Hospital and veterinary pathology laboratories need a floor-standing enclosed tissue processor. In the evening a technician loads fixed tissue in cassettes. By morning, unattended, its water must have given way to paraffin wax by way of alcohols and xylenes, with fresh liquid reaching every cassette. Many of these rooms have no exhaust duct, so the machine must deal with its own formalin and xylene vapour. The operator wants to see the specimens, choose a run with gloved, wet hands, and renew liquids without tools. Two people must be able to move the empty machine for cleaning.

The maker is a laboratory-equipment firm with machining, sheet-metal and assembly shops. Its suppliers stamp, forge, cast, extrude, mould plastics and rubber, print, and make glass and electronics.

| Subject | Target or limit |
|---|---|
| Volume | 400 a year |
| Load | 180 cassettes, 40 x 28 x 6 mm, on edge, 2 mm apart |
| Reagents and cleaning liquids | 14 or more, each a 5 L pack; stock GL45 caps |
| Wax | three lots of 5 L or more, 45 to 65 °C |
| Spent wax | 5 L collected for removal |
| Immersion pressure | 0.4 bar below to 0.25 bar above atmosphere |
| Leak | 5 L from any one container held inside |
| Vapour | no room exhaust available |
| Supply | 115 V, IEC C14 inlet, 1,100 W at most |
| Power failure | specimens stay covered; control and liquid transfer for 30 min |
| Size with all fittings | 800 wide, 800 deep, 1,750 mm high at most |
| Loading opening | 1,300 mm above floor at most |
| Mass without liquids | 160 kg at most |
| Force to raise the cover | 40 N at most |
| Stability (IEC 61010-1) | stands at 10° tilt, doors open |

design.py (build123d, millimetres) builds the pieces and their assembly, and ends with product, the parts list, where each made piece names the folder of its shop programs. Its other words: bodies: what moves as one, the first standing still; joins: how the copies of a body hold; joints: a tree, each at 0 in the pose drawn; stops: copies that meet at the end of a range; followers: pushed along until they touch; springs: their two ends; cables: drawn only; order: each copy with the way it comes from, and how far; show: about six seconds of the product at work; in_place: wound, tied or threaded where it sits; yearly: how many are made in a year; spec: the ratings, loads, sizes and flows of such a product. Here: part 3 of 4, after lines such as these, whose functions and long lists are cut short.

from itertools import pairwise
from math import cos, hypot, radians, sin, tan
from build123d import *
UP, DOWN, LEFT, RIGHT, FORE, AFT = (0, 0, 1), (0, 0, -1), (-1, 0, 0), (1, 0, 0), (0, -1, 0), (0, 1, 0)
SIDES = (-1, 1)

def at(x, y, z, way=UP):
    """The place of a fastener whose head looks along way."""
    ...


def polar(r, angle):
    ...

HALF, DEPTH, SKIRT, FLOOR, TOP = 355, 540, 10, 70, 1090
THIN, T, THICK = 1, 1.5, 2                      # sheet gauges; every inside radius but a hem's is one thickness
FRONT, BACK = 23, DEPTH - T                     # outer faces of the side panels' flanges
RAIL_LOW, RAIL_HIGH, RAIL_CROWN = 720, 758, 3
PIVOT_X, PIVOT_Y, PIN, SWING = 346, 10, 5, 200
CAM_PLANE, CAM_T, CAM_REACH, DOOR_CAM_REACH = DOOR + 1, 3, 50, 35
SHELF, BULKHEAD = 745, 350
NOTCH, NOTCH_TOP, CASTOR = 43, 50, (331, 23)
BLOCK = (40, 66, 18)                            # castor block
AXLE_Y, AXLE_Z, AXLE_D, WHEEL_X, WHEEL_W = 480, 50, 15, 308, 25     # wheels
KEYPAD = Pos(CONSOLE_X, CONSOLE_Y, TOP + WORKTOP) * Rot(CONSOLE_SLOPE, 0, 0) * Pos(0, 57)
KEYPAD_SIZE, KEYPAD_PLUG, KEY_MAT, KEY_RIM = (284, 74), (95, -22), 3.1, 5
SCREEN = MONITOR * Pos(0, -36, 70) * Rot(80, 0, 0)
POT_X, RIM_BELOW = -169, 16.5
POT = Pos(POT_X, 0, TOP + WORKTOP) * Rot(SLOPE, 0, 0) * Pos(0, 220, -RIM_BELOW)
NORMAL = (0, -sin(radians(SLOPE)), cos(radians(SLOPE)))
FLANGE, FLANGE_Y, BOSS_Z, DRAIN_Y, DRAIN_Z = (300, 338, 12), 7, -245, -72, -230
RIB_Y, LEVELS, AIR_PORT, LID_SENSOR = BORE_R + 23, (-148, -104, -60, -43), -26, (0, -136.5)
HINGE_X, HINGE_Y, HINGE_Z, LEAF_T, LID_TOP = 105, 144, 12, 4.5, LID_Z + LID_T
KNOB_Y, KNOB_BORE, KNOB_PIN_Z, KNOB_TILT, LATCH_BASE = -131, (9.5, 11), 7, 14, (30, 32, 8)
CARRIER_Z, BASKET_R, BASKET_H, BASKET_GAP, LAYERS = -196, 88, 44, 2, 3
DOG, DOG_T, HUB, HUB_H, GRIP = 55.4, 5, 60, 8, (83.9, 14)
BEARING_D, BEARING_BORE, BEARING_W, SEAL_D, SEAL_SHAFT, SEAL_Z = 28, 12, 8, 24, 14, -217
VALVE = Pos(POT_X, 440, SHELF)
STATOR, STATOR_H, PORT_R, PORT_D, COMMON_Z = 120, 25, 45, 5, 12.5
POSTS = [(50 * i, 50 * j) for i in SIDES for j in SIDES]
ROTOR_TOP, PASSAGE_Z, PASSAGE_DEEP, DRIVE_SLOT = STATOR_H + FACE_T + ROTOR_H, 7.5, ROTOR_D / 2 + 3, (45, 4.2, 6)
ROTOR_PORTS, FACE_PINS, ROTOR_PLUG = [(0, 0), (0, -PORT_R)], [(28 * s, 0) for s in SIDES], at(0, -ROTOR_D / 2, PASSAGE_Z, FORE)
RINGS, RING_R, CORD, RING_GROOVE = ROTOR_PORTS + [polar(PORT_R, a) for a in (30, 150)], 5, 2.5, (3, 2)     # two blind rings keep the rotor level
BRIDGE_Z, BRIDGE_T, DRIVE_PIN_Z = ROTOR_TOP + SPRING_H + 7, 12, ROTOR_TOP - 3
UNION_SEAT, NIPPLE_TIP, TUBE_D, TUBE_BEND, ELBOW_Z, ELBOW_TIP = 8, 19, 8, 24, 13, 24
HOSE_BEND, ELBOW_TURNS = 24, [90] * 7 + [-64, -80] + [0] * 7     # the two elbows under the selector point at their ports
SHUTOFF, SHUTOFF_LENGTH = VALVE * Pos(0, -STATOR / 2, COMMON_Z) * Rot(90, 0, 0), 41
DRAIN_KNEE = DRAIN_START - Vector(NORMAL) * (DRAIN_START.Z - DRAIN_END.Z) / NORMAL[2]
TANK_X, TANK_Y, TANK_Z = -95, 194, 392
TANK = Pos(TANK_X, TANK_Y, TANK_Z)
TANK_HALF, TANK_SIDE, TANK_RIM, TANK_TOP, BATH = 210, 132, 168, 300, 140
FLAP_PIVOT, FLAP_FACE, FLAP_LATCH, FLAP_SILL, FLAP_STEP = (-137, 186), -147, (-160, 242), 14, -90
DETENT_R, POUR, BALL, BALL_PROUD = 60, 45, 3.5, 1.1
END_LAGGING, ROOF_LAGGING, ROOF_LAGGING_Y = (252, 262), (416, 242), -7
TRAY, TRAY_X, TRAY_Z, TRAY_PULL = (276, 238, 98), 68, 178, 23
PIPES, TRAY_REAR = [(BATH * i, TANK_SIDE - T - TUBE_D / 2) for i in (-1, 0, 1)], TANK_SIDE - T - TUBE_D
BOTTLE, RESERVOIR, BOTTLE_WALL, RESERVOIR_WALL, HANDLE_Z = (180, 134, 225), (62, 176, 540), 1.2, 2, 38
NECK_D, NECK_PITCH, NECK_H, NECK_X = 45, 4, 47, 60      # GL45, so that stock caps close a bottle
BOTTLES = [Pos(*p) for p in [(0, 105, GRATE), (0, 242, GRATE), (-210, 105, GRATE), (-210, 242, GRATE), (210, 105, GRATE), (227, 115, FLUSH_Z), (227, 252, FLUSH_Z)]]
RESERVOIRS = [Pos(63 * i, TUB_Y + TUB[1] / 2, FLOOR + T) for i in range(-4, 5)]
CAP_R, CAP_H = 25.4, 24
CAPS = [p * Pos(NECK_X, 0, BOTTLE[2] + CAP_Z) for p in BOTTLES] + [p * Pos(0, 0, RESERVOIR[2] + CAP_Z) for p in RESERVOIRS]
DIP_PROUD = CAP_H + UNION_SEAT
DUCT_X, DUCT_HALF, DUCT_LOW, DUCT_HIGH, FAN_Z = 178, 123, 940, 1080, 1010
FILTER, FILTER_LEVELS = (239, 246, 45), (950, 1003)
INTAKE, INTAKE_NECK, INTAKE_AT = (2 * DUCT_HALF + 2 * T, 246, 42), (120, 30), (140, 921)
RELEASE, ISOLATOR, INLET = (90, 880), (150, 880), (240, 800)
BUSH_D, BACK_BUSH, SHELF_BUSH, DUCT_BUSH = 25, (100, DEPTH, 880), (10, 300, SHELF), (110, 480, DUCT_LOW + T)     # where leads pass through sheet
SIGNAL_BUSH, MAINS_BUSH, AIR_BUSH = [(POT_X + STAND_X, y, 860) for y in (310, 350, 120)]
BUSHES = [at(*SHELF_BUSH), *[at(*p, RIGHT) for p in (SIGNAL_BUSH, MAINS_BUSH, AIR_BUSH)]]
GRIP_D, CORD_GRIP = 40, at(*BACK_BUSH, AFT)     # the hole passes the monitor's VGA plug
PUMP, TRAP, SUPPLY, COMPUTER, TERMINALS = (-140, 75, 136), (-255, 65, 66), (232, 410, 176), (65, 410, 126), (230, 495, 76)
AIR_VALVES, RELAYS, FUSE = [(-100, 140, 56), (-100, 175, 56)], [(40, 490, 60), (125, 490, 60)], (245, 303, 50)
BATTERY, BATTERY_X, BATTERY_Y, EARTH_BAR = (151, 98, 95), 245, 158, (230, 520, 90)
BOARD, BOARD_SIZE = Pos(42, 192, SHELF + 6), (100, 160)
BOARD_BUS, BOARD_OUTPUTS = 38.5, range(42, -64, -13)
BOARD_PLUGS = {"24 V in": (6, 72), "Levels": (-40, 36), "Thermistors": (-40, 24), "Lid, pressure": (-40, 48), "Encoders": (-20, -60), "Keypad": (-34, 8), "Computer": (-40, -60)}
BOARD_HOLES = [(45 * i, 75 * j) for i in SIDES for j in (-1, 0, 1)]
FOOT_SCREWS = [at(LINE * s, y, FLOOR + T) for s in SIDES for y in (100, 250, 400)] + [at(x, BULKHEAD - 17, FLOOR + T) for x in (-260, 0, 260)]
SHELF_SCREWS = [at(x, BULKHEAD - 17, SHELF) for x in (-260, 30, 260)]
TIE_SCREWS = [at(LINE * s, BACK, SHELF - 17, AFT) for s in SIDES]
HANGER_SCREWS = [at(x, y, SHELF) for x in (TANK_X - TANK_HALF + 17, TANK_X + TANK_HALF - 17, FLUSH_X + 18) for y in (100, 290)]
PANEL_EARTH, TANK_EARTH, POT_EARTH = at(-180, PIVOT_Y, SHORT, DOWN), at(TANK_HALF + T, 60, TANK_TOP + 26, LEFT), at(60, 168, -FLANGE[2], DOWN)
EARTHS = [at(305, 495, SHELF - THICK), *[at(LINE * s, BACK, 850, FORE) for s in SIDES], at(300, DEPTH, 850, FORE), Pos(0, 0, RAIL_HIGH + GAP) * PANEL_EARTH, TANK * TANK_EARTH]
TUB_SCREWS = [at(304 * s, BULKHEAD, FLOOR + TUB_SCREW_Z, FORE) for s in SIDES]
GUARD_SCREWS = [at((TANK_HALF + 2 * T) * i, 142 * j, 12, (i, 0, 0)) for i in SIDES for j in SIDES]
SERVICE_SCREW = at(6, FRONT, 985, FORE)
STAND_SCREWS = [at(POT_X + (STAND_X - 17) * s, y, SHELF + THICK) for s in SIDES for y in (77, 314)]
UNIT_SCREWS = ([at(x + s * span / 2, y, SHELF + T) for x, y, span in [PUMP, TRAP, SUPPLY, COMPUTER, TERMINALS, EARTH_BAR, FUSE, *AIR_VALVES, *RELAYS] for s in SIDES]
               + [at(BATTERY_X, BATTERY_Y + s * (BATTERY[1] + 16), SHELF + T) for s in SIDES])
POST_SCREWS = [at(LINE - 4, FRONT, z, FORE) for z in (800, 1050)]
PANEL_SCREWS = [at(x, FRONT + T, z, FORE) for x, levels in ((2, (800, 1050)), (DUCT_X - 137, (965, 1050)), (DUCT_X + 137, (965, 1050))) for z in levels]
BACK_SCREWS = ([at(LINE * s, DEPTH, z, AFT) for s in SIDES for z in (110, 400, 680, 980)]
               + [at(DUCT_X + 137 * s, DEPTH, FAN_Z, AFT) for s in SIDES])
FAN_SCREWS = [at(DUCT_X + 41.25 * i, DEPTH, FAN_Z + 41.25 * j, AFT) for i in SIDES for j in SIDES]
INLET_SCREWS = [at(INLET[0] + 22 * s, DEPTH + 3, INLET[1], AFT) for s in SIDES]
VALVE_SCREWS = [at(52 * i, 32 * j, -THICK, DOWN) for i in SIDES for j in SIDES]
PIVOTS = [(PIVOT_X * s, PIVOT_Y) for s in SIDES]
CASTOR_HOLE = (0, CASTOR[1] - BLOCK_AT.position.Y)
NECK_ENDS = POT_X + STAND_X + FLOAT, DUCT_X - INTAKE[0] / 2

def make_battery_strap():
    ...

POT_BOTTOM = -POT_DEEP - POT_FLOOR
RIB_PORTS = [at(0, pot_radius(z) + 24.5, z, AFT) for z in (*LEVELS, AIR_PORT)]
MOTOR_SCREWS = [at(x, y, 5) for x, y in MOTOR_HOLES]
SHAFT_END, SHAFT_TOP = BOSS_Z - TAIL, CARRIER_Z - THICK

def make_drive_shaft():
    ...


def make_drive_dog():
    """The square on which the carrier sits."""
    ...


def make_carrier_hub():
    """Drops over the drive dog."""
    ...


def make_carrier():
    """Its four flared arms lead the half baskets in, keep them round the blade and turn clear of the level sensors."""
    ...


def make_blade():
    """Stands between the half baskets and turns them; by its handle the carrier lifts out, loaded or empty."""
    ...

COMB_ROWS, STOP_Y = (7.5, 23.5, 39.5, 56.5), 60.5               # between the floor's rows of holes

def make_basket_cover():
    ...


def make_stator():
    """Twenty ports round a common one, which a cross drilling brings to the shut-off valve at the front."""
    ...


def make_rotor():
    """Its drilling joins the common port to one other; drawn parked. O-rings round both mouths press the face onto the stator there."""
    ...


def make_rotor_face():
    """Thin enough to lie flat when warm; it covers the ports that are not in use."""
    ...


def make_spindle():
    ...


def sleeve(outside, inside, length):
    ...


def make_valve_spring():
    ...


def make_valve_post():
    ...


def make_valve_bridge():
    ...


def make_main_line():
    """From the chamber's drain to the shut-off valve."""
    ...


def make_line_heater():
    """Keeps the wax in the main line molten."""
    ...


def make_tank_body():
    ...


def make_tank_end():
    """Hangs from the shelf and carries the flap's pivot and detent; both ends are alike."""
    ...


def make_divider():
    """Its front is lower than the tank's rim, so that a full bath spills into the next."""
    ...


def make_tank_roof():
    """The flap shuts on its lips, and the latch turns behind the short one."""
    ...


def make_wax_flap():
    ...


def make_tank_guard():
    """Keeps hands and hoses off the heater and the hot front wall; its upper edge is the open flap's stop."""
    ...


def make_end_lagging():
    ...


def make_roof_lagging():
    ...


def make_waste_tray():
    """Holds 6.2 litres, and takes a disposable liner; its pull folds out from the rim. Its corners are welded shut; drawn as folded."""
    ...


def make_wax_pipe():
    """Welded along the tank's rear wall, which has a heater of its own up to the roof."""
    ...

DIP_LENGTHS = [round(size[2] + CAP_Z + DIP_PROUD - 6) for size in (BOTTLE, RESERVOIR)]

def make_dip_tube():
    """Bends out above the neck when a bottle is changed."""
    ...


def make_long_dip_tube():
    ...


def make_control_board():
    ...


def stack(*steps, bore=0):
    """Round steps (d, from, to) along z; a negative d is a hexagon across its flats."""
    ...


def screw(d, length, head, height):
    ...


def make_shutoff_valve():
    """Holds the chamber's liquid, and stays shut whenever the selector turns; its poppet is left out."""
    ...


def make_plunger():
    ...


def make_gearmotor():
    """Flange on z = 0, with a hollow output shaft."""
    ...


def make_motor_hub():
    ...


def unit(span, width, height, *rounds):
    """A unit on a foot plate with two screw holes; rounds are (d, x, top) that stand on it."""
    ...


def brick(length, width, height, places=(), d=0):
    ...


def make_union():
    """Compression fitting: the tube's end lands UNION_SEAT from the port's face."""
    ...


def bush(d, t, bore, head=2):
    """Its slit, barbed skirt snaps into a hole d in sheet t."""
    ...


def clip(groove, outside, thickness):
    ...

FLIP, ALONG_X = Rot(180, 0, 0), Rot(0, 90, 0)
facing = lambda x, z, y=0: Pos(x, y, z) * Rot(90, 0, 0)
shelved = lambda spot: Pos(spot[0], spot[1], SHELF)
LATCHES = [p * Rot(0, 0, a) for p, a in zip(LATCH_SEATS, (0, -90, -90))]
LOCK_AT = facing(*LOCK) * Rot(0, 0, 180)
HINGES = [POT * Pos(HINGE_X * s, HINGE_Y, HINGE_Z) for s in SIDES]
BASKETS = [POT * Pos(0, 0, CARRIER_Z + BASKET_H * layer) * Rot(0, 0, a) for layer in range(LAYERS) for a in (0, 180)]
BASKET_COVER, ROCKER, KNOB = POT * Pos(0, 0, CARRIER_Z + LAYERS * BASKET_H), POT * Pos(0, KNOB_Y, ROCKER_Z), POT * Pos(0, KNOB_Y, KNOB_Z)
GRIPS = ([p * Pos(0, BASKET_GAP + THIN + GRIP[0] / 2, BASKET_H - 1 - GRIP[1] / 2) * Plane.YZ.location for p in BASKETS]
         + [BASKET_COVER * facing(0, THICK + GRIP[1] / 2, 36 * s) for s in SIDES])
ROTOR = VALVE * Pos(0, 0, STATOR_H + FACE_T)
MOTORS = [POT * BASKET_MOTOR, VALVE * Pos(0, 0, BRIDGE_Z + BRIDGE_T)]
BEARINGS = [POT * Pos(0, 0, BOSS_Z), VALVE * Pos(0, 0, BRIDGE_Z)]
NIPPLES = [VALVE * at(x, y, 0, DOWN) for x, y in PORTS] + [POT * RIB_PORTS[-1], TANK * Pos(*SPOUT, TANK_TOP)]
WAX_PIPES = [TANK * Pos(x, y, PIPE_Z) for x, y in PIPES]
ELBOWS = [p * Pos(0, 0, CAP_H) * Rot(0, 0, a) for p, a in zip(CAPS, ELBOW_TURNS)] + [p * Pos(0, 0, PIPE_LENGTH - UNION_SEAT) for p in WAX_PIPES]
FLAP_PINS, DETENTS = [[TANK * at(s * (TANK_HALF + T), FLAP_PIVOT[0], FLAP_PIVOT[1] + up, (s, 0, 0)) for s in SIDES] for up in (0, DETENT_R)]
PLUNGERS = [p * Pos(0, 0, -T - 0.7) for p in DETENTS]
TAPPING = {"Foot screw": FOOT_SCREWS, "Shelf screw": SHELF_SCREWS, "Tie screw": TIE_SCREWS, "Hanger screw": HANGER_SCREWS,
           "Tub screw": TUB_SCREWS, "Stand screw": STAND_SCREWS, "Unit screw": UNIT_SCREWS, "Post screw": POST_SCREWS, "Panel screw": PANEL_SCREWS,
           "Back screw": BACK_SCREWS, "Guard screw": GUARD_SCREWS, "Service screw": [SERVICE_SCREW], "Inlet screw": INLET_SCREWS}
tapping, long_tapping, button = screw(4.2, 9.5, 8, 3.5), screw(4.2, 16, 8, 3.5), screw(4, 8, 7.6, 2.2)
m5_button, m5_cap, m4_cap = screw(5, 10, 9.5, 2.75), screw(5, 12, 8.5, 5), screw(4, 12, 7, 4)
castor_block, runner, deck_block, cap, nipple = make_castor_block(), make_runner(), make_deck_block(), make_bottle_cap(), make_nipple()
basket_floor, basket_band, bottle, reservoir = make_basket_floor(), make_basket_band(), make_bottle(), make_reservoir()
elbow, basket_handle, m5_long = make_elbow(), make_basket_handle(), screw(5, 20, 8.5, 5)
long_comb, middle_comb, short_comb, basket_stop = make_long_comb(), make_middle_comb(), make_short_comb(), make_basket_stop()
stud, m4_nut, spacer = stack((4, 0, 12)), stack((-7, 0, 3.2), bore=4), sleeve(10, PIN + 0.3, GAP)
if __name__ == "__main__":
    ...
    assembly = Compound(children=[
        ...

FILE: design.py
        KNOB * at(0, -8, KNOB_PIN_Z, AFT) * stack((3, 0, 16)),  # Knob pin-1
        POT * Pos(0, 0, SEAL_Z - 7) * sleeve(SEAL_D, SEAL_SHAFT, 7),  # Shaft seal-1
        *[p * sleeve(BEARING_D, 17.1, BEARING_W) for p in BEARINGS],  # Outer ring
        *[p * sleeve(17.1, BEARING_BORE, BEARING_W) for p in BEARINGS],  # Inner ring
        POT * make_drive_shaft(),  # Drive shaft-1
        POT * Pos(0, 0, BOSS_Z - 1.1) * clip(9, 18.5, 1.1),  # Shaft clip-1
        POT * Pos(0, 0, SHAFT_TOP - DOG_T) * make_drive_dog(),  # Drive dog-1
        POT * Pos(0, 0, SHAFT_TOP - HUB_H) * make_carrier_hub(),  # Carrier hub-1
        POT * Pos(0, 0, CARRIER_Z) * make_carrier(),  # Carrier-1
        POT * Pos(0, THICK / 2, CARRIER_Z) * Rot(90, 0, 0) * make_blade(),  # Blade-1
        *[p * basket_floor for p in BASKETS],  # Basket floor
        *[p * basket_band for p in BASKETS],  # Basket band
        *[p * Pos(0, y, THIN) * long_comb for p in BASKETS for y in COMB_ROWS[:2]],  # Long comb
        *[p * Pos(0, COMB_ROWS[2], THIN) * middle_comb for p in BASKETS],  # Middle comb
        *[p * Pos(0, COMB_ROWS[3], THIN) * short_comb for p in BASKETS],  # Short comb
        *[p * Pos(0, STOP_Y, THIN) * basket_stop for p in BASKETS],  # Basket stop
        BASKET_COVER * make_basket_cover(),  # Basket cover-1
        *[p * basket_handle for p in GRIPS],  # Basket handle
        *[p * make_gearmotor() for p in MOTORS],  # Gearmotor
        *[p * make_motor_hub() for p in MOTORS],  # Motor hub
        *[motor * p * m4_cap for motor in MOTORS for p in MOTOR_SCREWS],  # Motor screw
        VALVE * make_stator(),  # Stator-1
        VALVE * Pos(0, 0, STATOR_H) * make_rotor_face(),  # Rotor face-1
        ROTOR * make_rotor(),  # Rotor-1
        *[ROTOR * Pos(x, y, RING_GROOVE[1] - CORD / 2) * Torus(RING_R, CORD / 2) for x, y in RINGS],  # Rotor ring
        *[ROTOR * Pos(x, y, -2.2) * stack((4, 0, 10)) for x, y in FACE_PINS],  # Face pin
        ROTOR * ROTOR_PLUG * stack((8, -6.3, -0.3)),  # Rotor plug-1
        VALVE * make_spindle(),  # Spindle-1
        VALVE * Pos(-20, 0, DRIVE_PIN_Z) * ALONG_X * stack((4, 0, 40)),  # Drive pin-1
        VALVE * Pos(0, 0, ROTOR_TOP) * make_valve_spring(),  # Valve spring-1
        *[VALVE * Pos(x, y, STATOR_H) * make_valve_post() for x, y in POSTS],  # Valve post
        VALVE * Pos(0, 0, BRIDGE_Z) * make_valve_bridge(),  # Valve bridge-1
        *[VALVE * Pos(x, y, BRIDGE_Z + BRIDGE_T) * screw(5, 80, 8.5, 5) for x, y in POSTS],  # Bridge screw
        *[VALVE * p * m5_cap for p in VALVE_SCREWS],  # Valve screw
        VALVE * Pos(0, 0, -2) * stack((76, 0, 2)),  # Valve heater-1
        *[p * nipple for p in NIPPLES],  # Nipple
        NIPPLES[-1] * Pos(0, 0, -T - 4) * stack((-13, 0, 4), bore=8),  # Spout nut-1
        SHUTOFF * make_shutoff_valve(),  # Shut-off valve-1
        *[p * make_union() for p in (SHUTOFF * Pos(0, 0, SHUTOFF_LENGTH), POT * at(0, DRAIN_Y, DRAIN_Z, DOWN))],  # Union
        Pos(DRAIN_KNEE) * make_main_line(),  # Main line-1
        Pos(DRAIN_KNEE) * make_line_heater(),  # Line heater-1
        TANK * make_tank_body(),  # Tank body-1
        *[TANK * Rot(0, 0, a) * make_tank_end() for a in (180, 0)],  # Tank end
        *[TANK * Pos(s * BATH / 2, 0) * make_divider() for s in SIDES],  # Divider
        TANK * make_tank_roof(),  # Tank roof-1
        *[p * make_wax_pipe() for p in WAX_PIPES],  # Wax pipe
        TANK * Pos(0, 0, -6) * brick(400, 240, 6),  # Tank heater-1
        TANK * facing(0, TANK_TOP / 2 + 11, TANK_SIDE + 6) * brick(400, 270, 6),  # Wall heater-1
        *[TANK * Rot(0, 0, a) * Pos(TANK_HALF + T, 0, TANK_TOP / 2 + 11) * Plane.YZ.location * make_end_lagging() for a in (180, 0)],  # End lagging
        TANK * Pos(0, ROOF_LAGGING_Y, TANK_TOP) * make_roof_lagging(),  # Roof lagging-1
        TANK * make_tank_guard(),  # Tank guard-1
        TANK * make_wax_flap(),  # Wax flap-1
        *[p * stack((8.7, -0.9, 0), (11, 0, 4), bore=6) for p in FLAP_PINS + DETENTS],  # Clinch nut
        *[p * Pos(0, 0, -T) * stack((6, 0, 7), (4, -3, 0)) for p in FLAP_PINS],  # Flap pivot
        *[p * make_plunger() for p in PLUNGERS],  # Plunger
        *[p * Pos(0, 0, BALL / 2 - BALL_PROUD) * Sphere(BALL / 2) for p in PLUNGERS],  # Plunger ball
        TANK * Pos(TRAY_X, TRAY_REAR - TRAY[1] / 2, TRAY_Z) * make_waste_tray(),  # Waste tray-1
        *[p * bottle for p in BOTTLES],  # Bottle
        *[p * reservoir for p in RESERVOIRS],  # Reservoir
        *[p * cap for p in CAPS],  # Bottle cap
        *[p * Pos(0, 0, DIP_PROUD - DIP_LENGTHS[0]) * make_dip_tube() for p in CAPS[:len(BOTTLES)]],  # Dip tube
        *[p * Pos(0, 0, DIP_PROUD - DIP_LENGTHS[1]) * make_long_dip_tube() for p in CAPS[len(BOTTLES):]],  # Long dip tube
        *[p * elbow for p in ELBOWS],  # Elbow
        shelved(PUMP) * unit(PUMP[2], 64, 60, (60, 28, 85), (7, -20, 74), (7, -40, 74)),  # Air pump-1
        shelved(TRAP) * unit(TRAP[2], 50, 30, (46, 0, 120)),  # Vapour trap-1
        *[shelved(p) * unit(p[2], 30, 28, (26, 0, 66)) for p in AIR_VALVES],  # Air valve
        shelved(SUPPLY) * unit(SUPPLY[2], 97, 38),  # Power supply-1
        shelved(COMPUTER) * unit(COMPUTER[2], 80, 30),  # Computer-1
        shelved(TERMINALS) * unit(TERMINALS[2], 24, 20),  # Terminal block-1
        *[shelved(p) * unit(p[2], 44, 28) for p in RELAYS],  # Relay
        *[Pos(BATTERY_X, BATTERY_Y + s * BATTERY[1] / 2, SHELF) * brick(*BATTERY) for s in SIDES],  # Battery
        shelved(FUSE) * unit(FUSE[2], 20, 26),  # Battery fuse-1
        Pos(BATTERY_X, BATTERY_Y, SHELF) * make_battery_strap(),  # Battery strap-1
        *[p * bush(BUSH_D, THICK, BUSH_D - 4) for p in BUSHES],  # Cable bush
        at(*DUCT_BUSH) * bush(10, T, 6),  # Fan bush-1
        CORD_GRIP * bush(GRIP_D, T, 6, 8),  # Cord grip-1
        shelved(EARTH_BAR) * unit(EARTH_BAR[2], 12, 10),  # Earth bar-1
        *[p * stud for p in EARTHS],  # Earth stud
        *[p * Pos(0, 0, T if n else THICK) * m4_nut for n, p in enumerate(EARTHS)],  # Earth nut
        *[BOARD * Pos(x, y, -8) * sleeve(4.2, 3, 8) for x, y in BOARD_HOLES],  # Standoff
        BOARD * make_control_board(),  # Control board-1
        *[BOARD * Pos(x, y, 1.6) * screw(3, 6, 5.6, 2.4) for x, y in BOARD_HOLES],  # Board screw
        *[p * tapping for p in FOOT_SCREWS],  # Foot screw
        *[p * tapping for p in SHELF_SCREWS],  # Shelf screw
        *[p * tapping for p in TIE_SCREWS],  # Tie screw
        *[p * tapping for p in HANGER_SCREWS],  # Hanger screw
        *[p * tapping for p in TUB_SCREWS],  # Tub screw
        *[TANK * p * tapping for p in GUARD_SCREWS],  # Guard screw
        SERVICE_SCREW * tapping,  # Service screw-1
        *[p * tapping for p in STAND_SCREWS],  # Stand screw
        *[p * tapping for p in UNIT_SCREWS],  # Unit screw
        *[p * tapping for p in POST_SCREWS],  # Post screw
        *[p * tapping for p in PANEL_SCREWS],  # Panel screw
        *[p * tapping for p in BACK_SCREWS],  # Back screw
        *[p * screw(4, 35, 7, 4) for p in FAN_SCREWS],  # Fan screw
        *[p * Pos(0, 0, -T - 25) * FLIP * m4_nut for p in FAN_SCREWS],  # Fan nut
        *[p * tapping for p in INLET_SCREWS],  # Inlet screw
    ])


# ---- Product

def made(material, finish, *names, **more):
    return {name: {"folder": name.lower().replace(" ", "_"), "material": material, "finish": finish, **more} for name in names}


def bought(what, *names, **more):
    return {name: {"bought": what, **more} for name in names}


def thread(d, pitch, start, end, male=True):
    return {"threads": [{"male": male, "d": d, "pitch": pitch, "from": [0, 0, start], "to": [0, 0, end]}]}


def neck_thread(size, x):
    return [{"male": True, "d": NECK_D, "pitch": NECK_PITCH, "from": [x, 0, size[2] + NECK_H - 20], "to": [x, 0, size[2] + NECK_H]}]


def each(name, *numbers):
    """Copies first to last, or the first so many."""
    first, last = numbers if len(numbers) == 2 else (1, numbers[0])
    return [f"{name}-{n}" for n in range(first, last + 1)]


def combs(n):
    """Combs and stop of one half basket."""
    return each("Long comb", 2 * n - 1, 2 * n) + [f"{name}-{n}" for name in ("Middle comb", "Short comb", "Basket stop")]


def put(copies, way=UP, travel=30):
    return {"put": [copies] if isinstance(copies, str) else copies, "from": way, "travel": travel}


def path(copies, *moves):
    return {"put": [copies] if isinstance(copies, str) else copies, "path": moves}


def group(name, first, *steps):
    return {"group": name, "steps": [{"put": [first]}, *steps]}


def spot(place, x=0, y=0, z=0):
    return tuple((place * Pos(x, y, z)).position)


def way(place, x=0, y=0, z=1):
    return tuple(Vector(spot(place, x, y, z)) - place.position)


def earthed(n):
    return [put(f"Earth {name}-{n}", way(EARTHS[n - 1], z=z), 15) for name, z in (("stud", -1), ("nut", 1))]


def latch_steps(n, knob):
    return [put([f"Latch body-{n}", knob], FORE), put(f"Latch nut-{n}", AFT), put(f"Latch cam-{n}", AFT), put(f"Cam screw-{n}", AFT)]


def hinge(name, on, place, axis, **more):
    return {"name": name, "type": "hinge", "on": on, "moves": name, "at": place, "axis": axis, **more}


def slide(name, on, place, axis, travel, after, **more):
    return {"name": name, "type": "slide", "on": on, "moves": name, "at": place, "axis": axis, "range": [0, travel], "after": after, **more}


def cable(d, finish, *corners, end="frame"):
    """A line or lead that is rounded at each corner."""
    through = []
    for n, (a, b) in enumerate(pairwise(map(Vector, corners))):
        along, first, last = (b - a).normalized(), n == 0, n == len(corners) - 2
        inset = along * min(3 * d + 5, (0.8 if first or last else 0.42) * (b - a).length)
        through += [["frame", tuple(a if first else a + inset), tuple(along)], [end if last else "frame", tuple(b if last else b - inset), tuple(along)]]
    return {"d": d, "finish": finish, "through": through}


def hose(*corners, **end):
    """FKM 6 x 9, pushed over barbs."""
    return cable(9, "black rubber", *corners, **end)


def short_hose(*stations, d=9, finish="black rubber"):
    """The same in full bends, through points and their headings."""
    return {"d": d, "finish": finish, "through": [["frame", tuple(point), tuple(heading)] for point, heading in stations]}


def wax_hose(*stations):
    """The same in a self-regulating heating sleeve, 24 V 8 W."""
    return short_hose(*stations, d=14, finish="#b5482c rubber")


def quarter_bend(top, goal):
    """From straight down to level, toward goal."""
    along = (Vector(over(goal, top[2])) - Vector(top)).normalized()
    return [(top, DOWN), (Vector(top) + (along + Vector(DOWN)) * HOSE_BEND, along)]


def leads(colours, *corners):
    """Single cores, side by side."""
    return [cable(2, f"{colour} plastic", *[Vector(c) + Vector(2.2, 2.2) * (n - (len(colours) - 1) / 2) for c in corners]) for n, colour in enumerate(colours)]


def over(point, z):
    return (*tuple(point)[:2], z)


def across(bush, lane):
    """Through the partition, from its wet side."""
    return [Vector(bush) + Vector(30 * s, *polar(5.5, 50 * lane)) for s in SIDES]


def below(lane):
    """Down through the shelf."""
    return [Vector(over(SHELF_BUSH, z)) + Vector(*polar(5, 120 * lane)) for z in (SHELF + 65, 716)]


def to_board(x, y):
    return [spot(BOARD, x, y, z) for z in (70, 10)]

def reagent_lines():
    """One line from each port of the selector to a bottle, a wax bath or the waste spout; no two wax lines are neighbours."""
    tips = [spot(p, z=NIPPLE_TIP) for p in NIPPLES]
    barb_end = lambda elbow, reach: [spot(elbow, 0, y, ELBOW_Z) for y in (reach, ELBOW_TIP)]
    level, gap = 706, BULKHEAD - 7
    start = lambda port, z=level: [tips[port], over(tips[port], z)]
    lines = []
    # A loop hangs behind each front bottle, so that it comes out with its cap on
    for n, (port, elbow, x) in enumerate(zip((18, 16, 15, 14, 1, 3, 4), ELBOWS, (-130, -115, -275, -255, -60, 160, 175))):
        bend, tip = barb_end(elbow, 60 if elbow.position.Y < 200 else 44)
        riser, low = (bend[0], gap - 14), tip[2] - 270 + 10 * n
        lines += [hose(*start(port), (x, 372, level), (x, gap, level), (x, gap, low), (*riser, low), (*riser, tip[2]), bend, tip, end="frame" if n else "bottle")]
    for n, (port, elbow) in enumerate(zip((13, 5, *range(12, 5, -1)), ELBOWS[len(BOTTLES):])):
        bend, tip = barb_end(elbow, 60)
        if n < 2:
            lines += [short_hose((tips[port], DOWN), *quarter_bend(over(tips[port], tip[2] + HOSE_BEND), tip), (tip, way(elbow, 0, -1, 0)))]
        else:
            lines += [hose(*start(port, level - 8), ((tips[port][0] + elbow.position.X) / 2, 520 - 4 * n, level - 8), bend, tip)]
    for port, (bend, tip) in zip(WAX_PORTS, [barb_end(elbow, 40) for elbow in ELBOWS[-3:]]):
        lines += [wax_hose(*quarter_bend(tips[port], bend), (tip, FORE))]
    spout, arch = tips[-1], Vector(polar(1, -50))
    crest = Vector(spout) + (Vector(UP) - arch) * HOSE_BEND
    return lines + [wax_hose(*quarter_bend(tips[WAX_PORTS[-1]], (spout[0], BULKHEAD)), (crest, arch), (spout, DOWN))]


def air_lines():
    """The two valves put the trap on the pump's inlet or on its outlet, and the exhaust goes to the filters; the release vents the trap."""
    port, (x, y, _), (a, b, _) = NIPPLES[20], TRAP, AIR_VALVES[1]
    lines = [hose(spot(port, z=NIPPLE_TIP), spot(port, z=45), (-275, 395, 1100), (-275, 395, SHELF + 135), (x, y, SHELF + 135), (x, y, SHELF + 120)),
             hose((RELEASE[0], FRONT + 2 * T + 30, RELEASE[1]), (RELEASE[0], *AIR_BUSH[1:]), (x, *AIR_BUSH[1:]), (x, AIR_BUSH[1], SHELF + 70), (x, y + 23, SHELF + 70)),
             hose((a + 20, b, SHELF + 10), (-52, b, SHELF + 10), (-52, b, INTAKE_AT[1]), (NECK_ENDS[1], b, INTAKE_AT[1]))]
    for n, (a, b, _) in enumerate(AIR_VALVES):
        stub, z, lane = (PUMP[0] - 20 - 20 * n, PUMP[1]), SHELF + 90 + 10 * n, x + 14 - 28 * n
        lines += [hose((lane, y + 25, SHELF + 16), (lane, b, SHELF + 16), (a - 20, b, SHELF + 16)),
                  hose((a, b, SHELF + 66), (a, b, z), (*stub, z), (*stub, SHELF + 74))]
    return lines


def mains_wiring():
    """Fused inlet to terminals and supply, and through the relays to the chamber's and the tank's heaters; an earth core to each stud."""
    x, y, _ = TERMINALS
    high = SHELF + 65
    terminal, stud = [(x, y, SHELF + 20), (x, y - 8, high)], [spot(EARTHS[0], z=12), over(EARTHS[0].position, INLET[1])]
    drop = lambda unit, dx, z: [(unit[0] + dx, unit[1], high), (unit[0] + dx, unit[1], SHELF + z)]
    pins = lambda dx: [(INLET[0] + dx, DEPTH - 35, INLET[1]), (INLET[0] + dx, y, INLET[1])]
    earth = [(x + 33, y - 8, high - 25), (x + 33, EARTH_BAR[1], high - 25), (x + 33, EARTH_BAR[1], SHELF + 10)]
    left, right, back, panel, tank = [[spot(p, z=z) for z in (12, 32)] for p in EARTHS[1:]]
    bonds = [right, back, left + [(-60, 506, 850), *across(MAINS_BUSH, 2)], panel + [(-170, 45, 1030), (-35, 60, 885), *across(MAINS_BUSH, 3)],
             [spot(POT * POT_EARTH, z=z) for z in (2.2, 50)] + across(MAINS_BUSH, 4), tank + below(2)[::-1]]
    return [*leads(MAINS, *pins(-10), terminal[0]), *leads(["green"], *stud, *earth), *[lead for run in bonds for lead in leads(["green"], *run, *earth)],
            *leads(["green"], *pins(8), *stud[::-1]), *leads(["green"], *earth[::-1], *drop(SUPPLY, 65, 38)),
            *leads(MAINS, *terminal, *drop(SUPPLY, 50, 38)),
            *[lead for relay in RELAYS for lead in leads(MAINS, *terminal, *drop(relay, 14, 28))],
            *leads(MAINS, *drop(RELAYS[0], 0, 28)[::-1], *across(MAINS_BUSH, 0)[::-1], spot(POT, 60, 40, POT_BOTTOM - 30), spot(POT, 60, 40, POT_BOTTOM - 2)),
            *leads(MAINS, *drop(RELAYS[1], 0, 28)[::-1], *below(0), (10, 340, 716), (10, 340, TANK_Z - 3), spot(TANK, 105, 120, -3)),
            *leads(MAINS, spot(TANK, 95, 120, -3), (0, 340, TANK_Z - 3), (0, 340, TANK_Z + 40), spot(TANK, 95, TANK_SIDE + 6, 40))]


def battery_wiring():
    """The supply feeds board, computer and the heaters of valves and lines, and floats two batteries behind their isolator; the fuse lies between the two."""
    supply = lambda dx: [(SUPPLY[0] + dx, SUPPLY[1] - 30, SHELF + z) for z in (38, 125)]
    post = lambda i, j: [(BATTERY_X + 60 * i, BATTERY_Y + j * BATTERY[1] / 2, SHELF + BATTERY[2] + z) for z in (0, 25)]
    switch = lambda dx: [(ISOLATOR[0] + dx, FRONT + 2 * T + y, ISOLATOR[1]) for y in (28, 55)]
    fuse = lambda dx: [(FUSE[0] + dx, FUSE[1], SHELF + z) for z in (26, BATTERY[2] + 25)]
    runs = [(DC, supply(-60), to_board(*BOARD_PLUGS["24 V in"])[::-1]), (DC, supply(-70), on_computer(45)), (DC[:1], supply(-50), switch(-6)),
            (DC[:1], switch(6), post(-1, -1)), (DC[:1], post(1, -1), fuse(-10)), (DC[:1], fuse(10), post(1, 1)), (DC[1:], post(-1, 1), supply(-40)),
            *[(DC, supply(-30) + across(MAINS_BUSH, 5.5)[::-1], [(POT_X + dx, y, SHELF + COMMON_Z) for dx in (reach, 50)]) for y, reach in ((295, 6), (360, 12))],
            (DC, supply(-20) + below(1) + [(-20, 335, 716)], [spot(VALVE, z=z) for z in (-2, -30)]),
            *[(DC, [spot(VALVE, z=z) for z in (-2, -26)], [spot(NIPPLES[port], z=26)]) for port in WAX_PORTS]]
    return [lead for colours, start, end in runs for lead in leads(colours, *start, *end[::-1])]


def on_computer(dx):
    return [(COMPUTER[0] + dx, COMPUTER[1], SHELF + z) for z in (30, 85)]


def board_wiring():
    """Loads and sensors, most of them on the wet side."""
    loads = [[(PUMP[0] + 60, PUMP[1], SHELF + 40), (-70, PUMP[1], SHELF + 40)], *[[spot(p, x, 0, 80) for x in (19, 70)] for p in MOTORS],
             *[[(x + dx, y, SHELF + 20) for dx in (20, 45)] for x, y, _ in AIR_VALVES], [spot(SHUTOFF, x, 45, 23) for x in (15, 70)]]
    loads = [run + across(SIGNAL_BUSH, n) for n, run in enumerate(loads)]
    loads += [[(DUCT_X - 38, y, FAN_Z - 32) for y in (BACK - 25, DUCT_BUSH[1])] + [over(DUCT_BUSH, z) for z in (FAN_Z - 32, 900)]]
    loads += [[(x - 15, y, SHELF + z) for z in (28, 100)] for x, y, _ in RELAYS]
    sensors = [("Levels", [spot(POT * p, z=22), spot(POT * p, z=40), (-70, 410, 1000)]) for p in RIB_PORTS[:-1]]
    sensors += [("Lid, pressure", [spot(POT, *LID_SENSOR, z) for z in (-35, -235)] + [(-215, 250, 850), (-200, 340, 870)]),
                ("Lid, pressure", [(TRAP[0], TRAP[1] + y, SHELF + 27) for y in (25, 230)] + [(-90, 320, SHELF + 40)]),
                ("Thermistors", [spot(POT, 70, 20, POT_BOTTOM - z) for z in (2, 30)]),
                *[("Encoders", [spot(p, x, 0, 90) for x in (19, 70)]) for p in MOTORS]]
    signals = [(plug, run + across(SIGNAL_BUSH, n + 0.5)) for n, (plug, run) in enumerate(sensors)]
    signals += [("Thermistors", [spot(TANK, 115, 120, -3), (20, 340, TANK_Z - 3), (20, 340, 716), over(SHELF_BUSH, 716), over(SHELF_BUSH, 800)]),
                ("Keypad", [spot(KEYPAD, *KEYPAD_PLUG, z) for z in (0, -35)] + [(25, 330, TOP + 10)]), ("Computer", on_computer(-40))]
    return ([lead for run, y in zip(loads, BOARD_OUTPUTS) for lead in leads(DC, *run, *to_board(BOARD_BUS - 5, y))]
            + [cable(3.5, "grey plastic", *run, *to_board(*BOARD_PLUGS[plug])) for plug, run in signals])


def monitor_lead():
    x, y, z = BACK_BUSH
    return cable(6, "black rubber", spot(SCREEN, -55, 60, -48), spot(SCREEN, -55, 60, -72), (122, 502, 1210), (160, y + 22, 1202), (x, y + 22, z), (x, y - 60, z), *on_computer(25)[::-1])


def act(name, joint, to, grip, point, by, *curve):
    return {"act": name, "joint": joint, "from": 0, "to": to, "grip": grip, "at": point, "hold": "Base-1", "by": by, "curve": curve, "source": "worked"}


MAINS, DC, WAX_PORTS = ["brown", "blue"], ["red", "black"], (17, 19, 2, 0)
PAINT, LID_PAINT, BLACK, STAINLESS = "#d8d4c8 paint", "#c2bfb2 paint", "black plastic", "stainless steel"
UNDER, REAR, FACE = way(POT, z=-1), way(POT, 0, 1, 0), way(KEYPAD)
DOORS_OPEN, LID_OPEN = {"door latch": 90, "right door": 110, "left door": 110}, {"lid knob": KNOB_TILT, "lid": 90}
VESSELS, DIP_TUBES = each("Bottle", 7) + each("Reservoir", 9), each("Dip tube", 7) + each("Long dip tube", 9)
MONITOR_UNIT, LATCH_UNIT = "LCD monitor 4:3 with foot, 12 V 25 W", "quarter-turn latch M20, 90 degrees, with O-ring friction"
PLUNGER_UNIT, HINGE_UNIT = "ball spring plunger M6, 8 N, with thread lock", "steel block torque hinge 2.5 Nm, 1 kN, with 90 degree stop"
DETENT_JOINTS = ("left detent", "right detent")

product = {
    "name": "Enclosed tissue processor",
    "yearly": 400,
    "pieces": {
        **made("steel DC01", PAINT, "Left side", "Right side", "Back", "Left door", "Right door", "Filter door", "Front panel", "Inner panel"),
        **made("galvanised steel DX51D", "zinc steel", "Base", "Bulkhead", "Shelf", "Flush shelf", "Battery strap", "Chamber stand", "Partition"),
        **made("stainless steel 304", STAINLESS, "Spill tray", "Grate", "Duct", "Duct floor", "Runner", "Latch cam", "Door cam", "Door keeper", "Lid plate", "Keeper", "Tank body", "Tank end",
               "Divider", "Tank roof", "Wax flap", "Waste tray", "Wax pipe", "Axle", "Hook", "Spindle", "Tub", "Tub side", "Intake", "Intake neck", "Tank guard", "Latch spring"),
        **made("spring steel", "steel", "Valve spring"),
        **made("mild steel S235", PAINT, "Handle block"),
        **made("stainless steel 316", STAINLESS, "Drive shaft", "Carrier", "Blade", "Basket floor", "Basket band", "Basket cover", "Basket handle", "Drive dog", "Carrier hub", "Main line",
               "Long comb", "Middle comb", "Short comb", "Basket stop"),
        **made("aluminium 6061-T6", "aluminium", "Head rail", "Valve bridge", "Valve post"),
        **made("aluminium 6061-T6", "aluminium", "Castor block", threads=[{"male": False, "d": 10, "pitch": 1.5, "from": (*CASTOR_HOLE, -BLOCK[2] / 2), "to": (*CASTOR_HOLE, BLOCK[2] / 2)}]),
        **made("aluminium 6061-T6", "dark grey aluminium", "Stator", "Rotor"),
        **made("aluminium 6061-T6", "black paint", "Latch base"),
        **made("aluminium 6061-T6", LID_PAINT, "Lid"),
        **made("aluminium 6063-T6", PAINT, "Crossrail"),
        **made("aluminium A356", "black paint", "Chamber"),
        **made("PP", "#c2bfb2 plastic", "Deck", "Deck block", "Deck rib", "Filter cover"),
        **made("PP", BLACK, "Work mat"),
        **made("foam", "black foam", "End lagging", "Roof lagging"),
        **made("acetal (POM)", BLACK, "Knob"),
        **made("PTFE", "white plastic", "Rotor face", "Long dip tube"),
        **made("HDPE", "white plastic", "Bottle", threads=neck_thread(BOTTLE, NECK_X)),
        **made("HDPE", "white plastic", "Reservoir", threads=neck_thread(RESERVOIR, 0)),
        **made("PP", "#2f7d46 plastic", "Bottle cap", **thread(NECK_D, NECK_PITCH, 0, CAP_H - 2, False)),
        **made("rubber NBR", "black rubber", "Monitor mat"),
        **made("rubber FKM", "#dfe1e4 rubber", "Key mat"),
        **made("rubber FKM", "black rubber", "Lid seal", "Window gasket", "Deck seal", "Dip tube"),
        **made("borosilicate glass 3.3", "clear", "Window"),
        **made("FR4", "green plastic", "Control board", "Keypad board"),
        **bought("TAPPING 4.2x9.5", *TAPPING),
        **bought("TAPPING 4.2x16", "Head rail screw", "Deck screw"),
        **bought("ISO7380 M4x8", "Lid screw", "Earth screw", finish=STAINLESS),
        **bought("ISO7380 M4x16", "Latch screw", finish="blackened steel"),
        **bought("ISO10642 M5x12", "Leaf screw", finish=STAINLESS),
        **bought("ISO4762 M5x20", "Hinge screw", "Keeper screw", finish=STAINLESS),     # their thread lock seals the rim
        **bought("ISO4762 M4x35", "Fan screw"),
        **bought("ISO7380 M4x10", "Magnet screw"),
        **bought("ISO7380 M5x10", "Block screw", "Cam screw"),                # cam, motor and lid screws go in with thread lock
        **bought("ISO7380 M8x16", "Axle screw", finish="blackened steel"),
        **bought("ISO4762 M4x12", "Motor screw"),
        **bought("STUD M4x12", "Shelf stud"),
        **bought("STUD M4x12", "Earth stud", material="stainless steel 420", finish=STAINLESS),     # hardened, as sold for clinching into the tank's stainless sheet
        **bought("ISO4017 M5x12", "Rail bolt"),
        **bought("ISO4762 M5x12", "Rail screw", "Valve screw"),
        **bought("ISO4762 M5x80", "Bridge screw"),
        **bought("ISO4762 M5x8", "Chamber screw"),
        **bought("ISO7045 M3x6", "Board screw"),
        **bought("ISO4032 M4", "Earth nut", "Shelf nut", "Fan nut"),         # ring terminals and toothed washers under the earth nuts are left out
        **bought("ISO4032 M10", "Castor nut"),
        **bought("ISO4035 M12x1", "Control nut"),
        **bought("ISO4035 M8x1", "Spout nut", "Sensor nut", finish=STAINLESS),
        **bought("CLINCH M6", "Clinch nut", material="stainless steel 420", finish=STAINLESS),      # hardened likewise
        **bought("STANDOFF M3x8", "Standoff"),
        **bought("ISO2338 5x24", "Pivot pin"),
        **bought("ISO2338 5x60", "Middle pin"),
        **bought("ISO2338 5x28", "Latch pin", finish=STAINLESS),
        **bought("ISO2338 3x16", "Knob pin", finish=STAINLESS),
        **bought("ISO2338 4x10", "Face pin", finish=STAINLESS),
        **bought("ISO2338 4x40", "Drive pin"),
        **bought("ORING 7.5x2.5", "Rotor ring", material="rubber FKM"),
        **bought("DIN6799 9", "Shaft clip"),
        **bought("BEARING 6001", "Outer ring", "Inner ring"),
        **bought("nylon spacer 5.3 x 10 x 3", "Pivot washer", "Magnet spacer", material="PA6", finish="white plastic"),
        **bought("cable bush 25", "Cable bush", material="PA6", finish=BLACK),
        **bought("cable bush 10", "Fan bush", material="PA6", finish=BLACK),
        **bought("split cord grip 40 for a 6 mm lead", "Cord grip", material="PA6", finish=BLACK),
        **bought("earth bar, 8 ways", "Earth bar", material="brass C360", finish="brass"),
        **bought("dog-point set screw M6 x 10, ISO 4028, with thread lock", "Flap pivot", finish=STAINLESS, **thread(6, 1, 7, 0)),
        **bought(PLUNGER_UNIT, "Plunger", finish=STAINLESS, **thread(6, 1, 14, 0)),
        **bought(PLUNGER_UNIT, "Plunger ball", finish=STAINLESS),
        **bought("levelling ball castor 36, M10 stem", "Castor", finish="zinc steel", grams=280, **thread(10, 1.5, NOTCH_TOP - 8.4, 66)),
        **bought("nylon wheel 100 x 25, bore 15", "Wheel", material="PA6", finish=BLACK),
        **bought("push-on retaining washer 15", "Retainer", finish="zinc steel"),
        **bought("tapered handle 125, M8 stud", "Handle", finish=BLACK, grams=110, **thread(8, 1.25, 0, -12)),
        **bought(LATCH_UNIT, "Latch body", finish=BLACK, grams=25, **thread(20, 1, 0, -15)),
        **bought(LATCH_UNIT, "Wing knob", "Disc knob", finish=BLACK, grams=30, **thread(5, 0.8, 0.2 - CAM_PLANE - CAM_T, -6, False)),
        **bought("panel nut M20 x 1", "Latch nut", finish="zinc steel", **thread(20, 1, 0, -5, False)),
        **bought("cam lock M16, 90 degrees", "Lock body", finish=BLACK, grams=20, **thread(16, 1, 0, -15)),
        **bought("cam lock M16, 90 degrees", "Lock plug", finish=BLACK, grams=12, **thread(5, 0.8, 0.2 - CAM_PLANE - CAM_T, -6, False)),
        **bought("panel nut M16 x 1", "Lock nut", finish="zinc steel", **thread(16, 1, 0, -5, False)),
        **bought("deep pot magnet 13 x 20, M4, 35 N on painted sheet", "Door magnet", finish="zinc steel", **thread(4, 0.7, 0, 7, False)),
        **bought(HINGE_UNIT, "Hinge leaf", finish="blackened steel"),
        **bought(HINGE_UNIT, "Hinge foot", finish="blackened steel",
                 threads=[{"male": False, "d": 5, "pitch": 0.8, "from": [x, 0, -HINGE_Z], "to": [x, 0, 9 - HINGE_Z]} for x in (-13.5, 13.5)]),
        **bought("shaft seal 14 x 24 x 7, FKM, two opposed lips", "Shaft seal", material="rubber FKM", finish="black rubber"),
        **bought("hollow-shaft gearmotor with absolute PWM encoder, 24 V 15 W, 10 rpm, 4 Nm", "Gearmotor", finish="aluminium", grams=600),
        **bought("hollow-shaft gearmotor with absolute PWM encoder, 24 V 15 W, 10 rpm, 4 Nm", "Motor hub", finish="steel"),
        **bought("barbed hose nipple M8 x 1 taper, with hexagon socket", "Nipple", material="stainless steel 316", finish=STAINLESS, **thread(8, 1, 0, -8)),
        **bought("compression union M10 x 1 taper for 8 mm tube", "Union", material="stainless steel 316", finish=STAINLESS, **thread(10, 1, 0, -8)),
        **bought("compression elbow for 8 mm tube, barbed for 6 mm hose", "Elbow", material="stainless steel 316", finish=STAINLESS),
        **bought("taper plug M8 x 1, DIN 906", "Rotor plug", material="stainless steel 316", finish=STAINLESS, **thread(8, 1, -0.3, -6.3)),
        **bought("screw-in gauze strainer 18, M10 x 1", "Strainer", material="stainless steel 316", finish=STAINLESS, **thread(10, 1, 0, -7)),
        **bought("2/2 solenoid valve, normally shut, bore 5, 316 and FKM, with heated body, 24 V 18 W", "Shut-off valve", finish=STAINLESS, grams=280,
                 threads=thread(10, 1, 0, -8)["threads"] + thread(10, 1, SHUTOFF_LENGTH, SHUTOFF_LENGTH - 10, False)["threads"]),
        **bought("optical level sensor M10 x 1 with thread seal, 5 V", "Level sensor", finish=STAINLESS, grams=25, **thread(10, 1, 0, -20)),
        **bought("flush inductive sensor M8 x 1, factor 1, range 3 mm, NPN, IP67, with thread seal, 24 V", "Lid sensor", finish=STAINLESS, **thread(8, 1, 0, -35)),
        **bought("self-adhesive heater mat 115 V 250 W with thermistor, thermostat and thermal cut-out", "Chamber heater", finish="#b5482c rubber", grams=80),
        **bought("insulated self-adhesive heater mat 115 V 340 W with thermistor, thermostat and thermal cut-out", "Tank heater", finish="#b5482c rubber", grams=400),
        **bought("insulated self-adhesive heater mat 115 V 80 W with thermostat and thermal cut-out", "Wall heater", finish="#b5482c rubber", grams=400),
        **bought("self-adhesive heater mat 24 V 40 W with thermostat and thermal cut-out", "Valve heater", finish="#b5482c rubber", grams=15),
        **bought("self-adhesive silicone heating tape 24 V 10 W with thermostat and thermal cut-out", "Line heater", material="silicone", finish="#b5482c rubber", grams=25),
        **bought("diaphragm air pump 24 V 30 W on rubber mounts", "Air pump", finish="aluminium", grams=1200),
        **bought("clear bowl separator with drain cock, 0.35 bar relief valve, 0.5 bar vacuum breaker and pressure switch", "Vapour trap", finish="grey plastic", grams=300),
        **bought("3/2 solenoid air valve 24 V 5 W", "Air valve", finish=BLACK, grams=220),
        # Button and toggle move, but are drawn as one with their bodies
        **bought("push-button vent valve M12", "Vacuum release", finish="red plastic", grams=50, **thread(12, 1, 0, 10)),
        **bought("toggle switch 24 V 15 A, M12", "Battery isolator", finish=BLACK, grams=30, **thread(12, 1, 0, 10)),
        **bought("filter cartridge 240 x 245 x 45, charcoal or permanganate", "Filter", finish="dark grey plastic", grams=1300),
        **bought("carbon foam filter pad 270 x 30 x 12", "Downdraft filter", material="foam", finish="black foam"),
        **bought("fan 92 mm 24 V 3 W", "Fan", finish=BLACK, grams=100),
        **bought("IEC C14 inlet with switch, filter and two T10A fuses", "Mains inlet", finish=BLACK, grams=90),
        **bought("enclosed power supply with battery charger and fused outlets, 115 V to 24 V 240 W", "Power supply", finish="aluminium", grams=700),
        **bought("boxed single-board computer with VGA and a 12 V outlet for the monitor, 24 V 10 W", "Computer", finish="aluminium", grams=250),
        **bought("covered terminal block 250 V 16 A", "Terminal block", material="PA6", finish="grey plastic", grams=50),
        **bought("covered solid-state relay 115 V 10 A", "Relay", finish=BLACK, grams=100),
        **bought("covered fuse holder with 10 A blade fuse, 32 V", "Battery fuse", finish=BLACK, grams=30),
        **bought("sealed lead-acid battery 12 V 12 Ah", "Battery", finish=BLACK, grams=3600),
        **bought(MONITOR_UNIT, "Monitor foot", finish="#bdbdb8 plastic", grams=1200),
        **bought(MONITOR_UNIT, "Monitor case", finish="#bdbdb8 plastic", grams=1600),
        **bought(MONITOR_UNIT, "Monitor screen", finish=BLACK, grams=500),
    },
    "bodies": {
        "frame": ["Base-1"],
        "left door": ["Left door-1"],
        "right door": ["Right door-1", "Latch body-3", "Latch nut-3", "Lock body-1", "Lock nut-1"],
        "door latch": ["Disc knob-1", "Door cam-1", "Cam screw-3"],
        "lock": ["Lock plug-1", "Door cam-2", "Cam screw-4"],
        "filter door": ["Filter door-1", "Latch body-1", "Latch nut-1"],
        "filter latch": ["Wing knob-1", "Latch cam-1", "Cam screw-1"],
        "filter": ["Filter-2"],
        "wax flap": ["Wax flap-1", "Latch body-2", "Latch nut-2"],
        "flap latch": ["Wing knob-2", "Latch cam-2", "Cam screw-2"],
        "left detent": ["Plunger ball-1"],
        "right detent": ["Plunger ball-2"],
        "waste tray": ["Waste tray-1"],
        "bottle": ["Bottle-1", "Bottle cap-1", "Dip tube-1", "Elbow-1"],
        "lid": ["Lid-1", "Window gasket-1", "Window-1", "Lid seal-1", "Lid plate-1", *each("Lid screw", 8), *each("Leaf screw", 4), *each("Hinge leaf", 2),
                "Latch base-1", *each("Latch screw", 2), "Latch pin-1", "Latch spring-1"],
        "lid knob": ["Knob-1", "Hook-1", "Knob pin-1"],
        "carrier": ["Drive shaft-1", "Shaft clip-1", "Inner ring-1", "Motor hub-1", "Drive dog-1"],
        "stack": ["Carrier-1", "Carrier hub-1", "Blade-1", *each("Basket floor", 5), *each("Basket band", 5), *each("Basket handle", 5),
                  *[c for n in range(1, 6) for c in combs(n)]],
        "basket cover": ["Basket cover-1", *each("Basket handle", 7, 8)],
        "basket": ["Basket floor-6", "Basket band-6", "Basket handle-6", *combs(6)],
        "selector": ["Spindle-1", "Rotor-1", "Rotor face-1", "Rotor plug-1", *each("Rotor ring", 4), *each("Face pin", 2), "Drive pin-1", "Valve spring-1", "Inner ring-2", "Motor hub-2"],
        "left wheel": ["Wheel-1"],
        "right wheel": ["Wheel-2"],
    },
    "joins": [
        *[[c, "Axle-1", "press"] for c in each("Retainer", 4)],
        *[[f"Pivot pin-{n}", seat, "press"] for n, seat in enumerate([*each("Castor block", 2), *["Head rail-1"] * 2], 1)],
        *[[c, "Crossrail-1", "press"] for c in each("Middle pin", 2)],
        *[[c, "Shelf-1", "press"] for c in each("Standoff", len(BOARD_HOLES))],
        *[[f"Cable bush-{n}", seat, "snap"] for n, seat in enumerate(["Shelf-1", *["Partition-1"] * 3], 1)],
        ["Fan bush-1", "Duct floor-1", "snap"], ["Cord grip-1", "Back-1", "snap"],
        *[[f"Earth stud-{n}", f"{seat}-1", "press"] for n, seat in enumerate(["Shelf", "Left side", "Right side", "Back", "Front panel"], 1)],
        ["Earth stud-6", "Tank end-2", "press"], *[[c, "Bulkhead-1", "press"] for c in each("Shelf stud", 2)],
        *[[f"Clinch nut-{n + 1}", f"Tank end-{n % 2 + 1}", "press"] for n in range(4)],
        ["Partition-1", "Shelf-1", "glue"], ["Deck seal-1", "Chamber-1", "glue"],           # beads of sealant
        ["Handle block-1", "Left side-1", "weld"], ["Handle block-2", "Right side-1", "weld"],
        ["Spill tray-1", "Base-1", "rests"], ["Grate-1", "Spill tray-1", "rests"],
        *[[c, "Grate-1", "rests"] for c in each("Bottle", 2, 5)], *[[c, "Flush shelf-1", "rests"] for c in each("Bottle", 6, 7)],
        *[[c, "Tub-1", "rests"] for c in each("Reservoir", 9)], *[[c, "Tub-1", "weld"] for c in each("Tub side", 2)],
        *[[f"Elbow-{n}", c, "crimp"] for n, c in enumerate(DIP_TUBES + each("Wax pipe", 3), 1)],
        *[[c, f"Bottle cap-{n}", "press"] for n, c in enumerate(DIP_TUBES, 1)],
        # TIG seams on the tank and the baskets, spot welds on the runners
        *[[c, "Tank body-1", "weld"] for c in each("Tank end", 2) + each("Divider", 2) + each("Wax pipe", 3) + ["Tank roof-1"]], ["Door keeper-1", "Tank guard-1", "weld"],
        *[[c, "Tank roof-1", "weld"] for c in each("Tank end", 2) + each("Wax pipe", 3)],
        ["Runner-1", "Divider-1", "weld"], ["Runner-2", "Tank end-2", "weld"],
        *[[c, "Duct-1", "weld"] for c in each("Runner", 3, 6) + ["Duct floor-1", "Intake-1"]], ["Intake neck-1", "Intake-1", "weld"],
        *[[f"Basket {a}-{n}", f"Basket {b}-{n}", "weld"] for n in range(1, 7) for a, b in (("band", "floor"), ("handle", "floor"), ("handle", "band"))],
        *[[c, "Basket cover-1", "weld"] for c in each("Basket handle", 7, 8)],
        *[[c, f"Basket floor-{n}", "weld"] for n in range(1, 7) for c in combs(n)],
        ["Drive dog-1", "Drive shaft-1", "weld"], ["Carrier hub-1", "Carrier-1", "weld"], ["Blade-1", "Carrier-1", "weld"],
        *[[f"Basket floor-{n}", "Carrier-1" if n < 3 else f"Basket band-{n - 2}", "rests"] for n in range(1, 6)],
        ["Filter-1", "Runner-3", "rests"], ["Filter-1", "Runner-4", "rests"],
        ["Tank heater-1", "Tank body-1", "glue"], ["Chamber heater-1", "Chamber-1", "glue"], ["Valve heater-1", "Stator-1", "glue"], ["Line heater-1", "Main line-1", "glue"],
        ["Wall heater-1", "Tank body-1", "glue"], ["Roof lagging-1", "Tank roof-1", "glue"], *[[f"End lagging-{n}", f"Tank end-{n}", "glue"] for n in (1, 2)],
        ["Shaft seal-1", "Chamber-1", "press"], ["Outer ring-1", "Chamber-1", "press"], ["Outer ring-2", "Valve bridge-1", "press"],
        ["Inner ring-1", "Drive shaft-1", "press"], ["Inner ring-2", "Spindle-1", "press"], ["Drive pin-1", "Spindle-1", "press"],
        ["Latch pin-1", "Latch base-1", "press"], ["Knob pin-1", "Hook-1", "press"], *[[c, "Rotor-1", "press"] for c in each("Face pin", 2)],
        *[["Main line-1", c, "crimp"] for c in each("Union", 2)],           # a nut swages a ferrule onto the tube
        *[[c, "Deck-1", "weld"] for c in each("Deck block", 4) + ["Deck rib-1"]],
        ["Key mat-1", "Keypad board-1", "glue"], ["Key mat-1", "Deck-1", "snap"],
        *[[f"{name}-1", "Deck-1", "rests"] for name in ("Filter cover", "Downdraft filter", "Work mat", "Monitor mat")], ["Monitor foot-1", "Monitor mat-1", "rests"],
        *[[c, "Shelf-1", "rests"] for c in each("Battery", 2)],
    ],
    "joints": [
        hinge("lid", "frame", spot(HINGES[0]), LEFT, range=[0, 90], after={"lid knob": KNOB_TILT}, holds_by=["Hinge foot-1", "Hinge leaf-1"]),
        hinge("lid knob", "lid", spot(ROCKER), LEFT, range=[0, KNOB_TILT]),
        hinge("carrier", "frame", spot(POT), NORMAL),
        # Every basket, filter and front bottle comes out; one of each has its joint, and the bottle keeps its hose
        slide("stack", "carrier", spot(POT), NORMAL, 520, LID_OPEN, loose=True),
        slide("basket cover", "stack", spot(POT), NORMAL, 500, LID_OPEN, loose=True),
        slide("basket", "stack", spot(POT), NORMAL, 480, {**LID_OPEN, "basket cover": 500}, loose=True),
        hinge("selector", "frame", spot(VALVE), UP),
        hinge("right door", "frame", (*PIVOTS[1], FLOOR), UP, range=[0, SWING], after={"door latch": 90}),
        hinge("left door", "frame", (*PIVOTS[0], FLOOR), DOWN, range=[0, SWING], after={"door latch": 90, "right door": 110}),
        hinge("door latch", "right door", spot(LATCHES[2]), AFT, range=[0, 90], holds_by=["Latch body-3", "Disc knob-1"]),
        hinge("lock", "right door", spot(LOCK_AT), FORE, range=[0, 90], holds_by=["Lock body-1", "Lock plug-1"]),     # drawn unlocked, and without its key
        hinge("filter door", "frame", (*PIVOTS[1], RAIL_HIGH), UP, range=[0, SWING], after={"filter latch": 90}),
        hinge("filter latch", "filter door", spot(LATCHES[0]), FORE, range=[0, 90], holds_by=["Latch body-1", "Wing knob-1"]),
        slide("filter", "frame", (DUCT_X, FRONT, FILTER_LEVELS[1]), FORE, FILTER[1], {"filter latch": 90, "filter door": 110}, comes_out=True),
        hinge("wax flap", "frame", spot(TANK, 0, *FLAP_PIVOT), RIGHT, range=[0, 90], after={**DOORS_OPEN, "flap latch": 90}, holds_by=["Plunger ball-1", "Wax flap-1"]),
        *[slide(name, "frame", spot(p), way(p), BALL_PROUD, {}) for name, p in zip(DETENT_JOINTS, PLUNGERS)],
        hinge("flap latch", "wax flap", spot(LATCHES[1]), AFT, range=[0, 90], holds_by=["Latch body-2", "Wing knob-2"]),
        slide("waste tray", "frame", spot(TANK, TRAY_X, 0, TRAY_Z), FORE, TRAY[1], {**DOORS_OPEN, "flap latch": 90, "wax flap": 90}, comes_out=True),
        slide("bottle", "frame", spot(BOTTLES[0]), FORE, 560, DOORS_OPEN, loose=True),
        *[hinge(name, "frame", (s * WHEEL_X, AXLE_Y, AXLE_Z), RIGHT) for name, s in zip(("left wheel", "right wheel"), SIDES)],
    ],
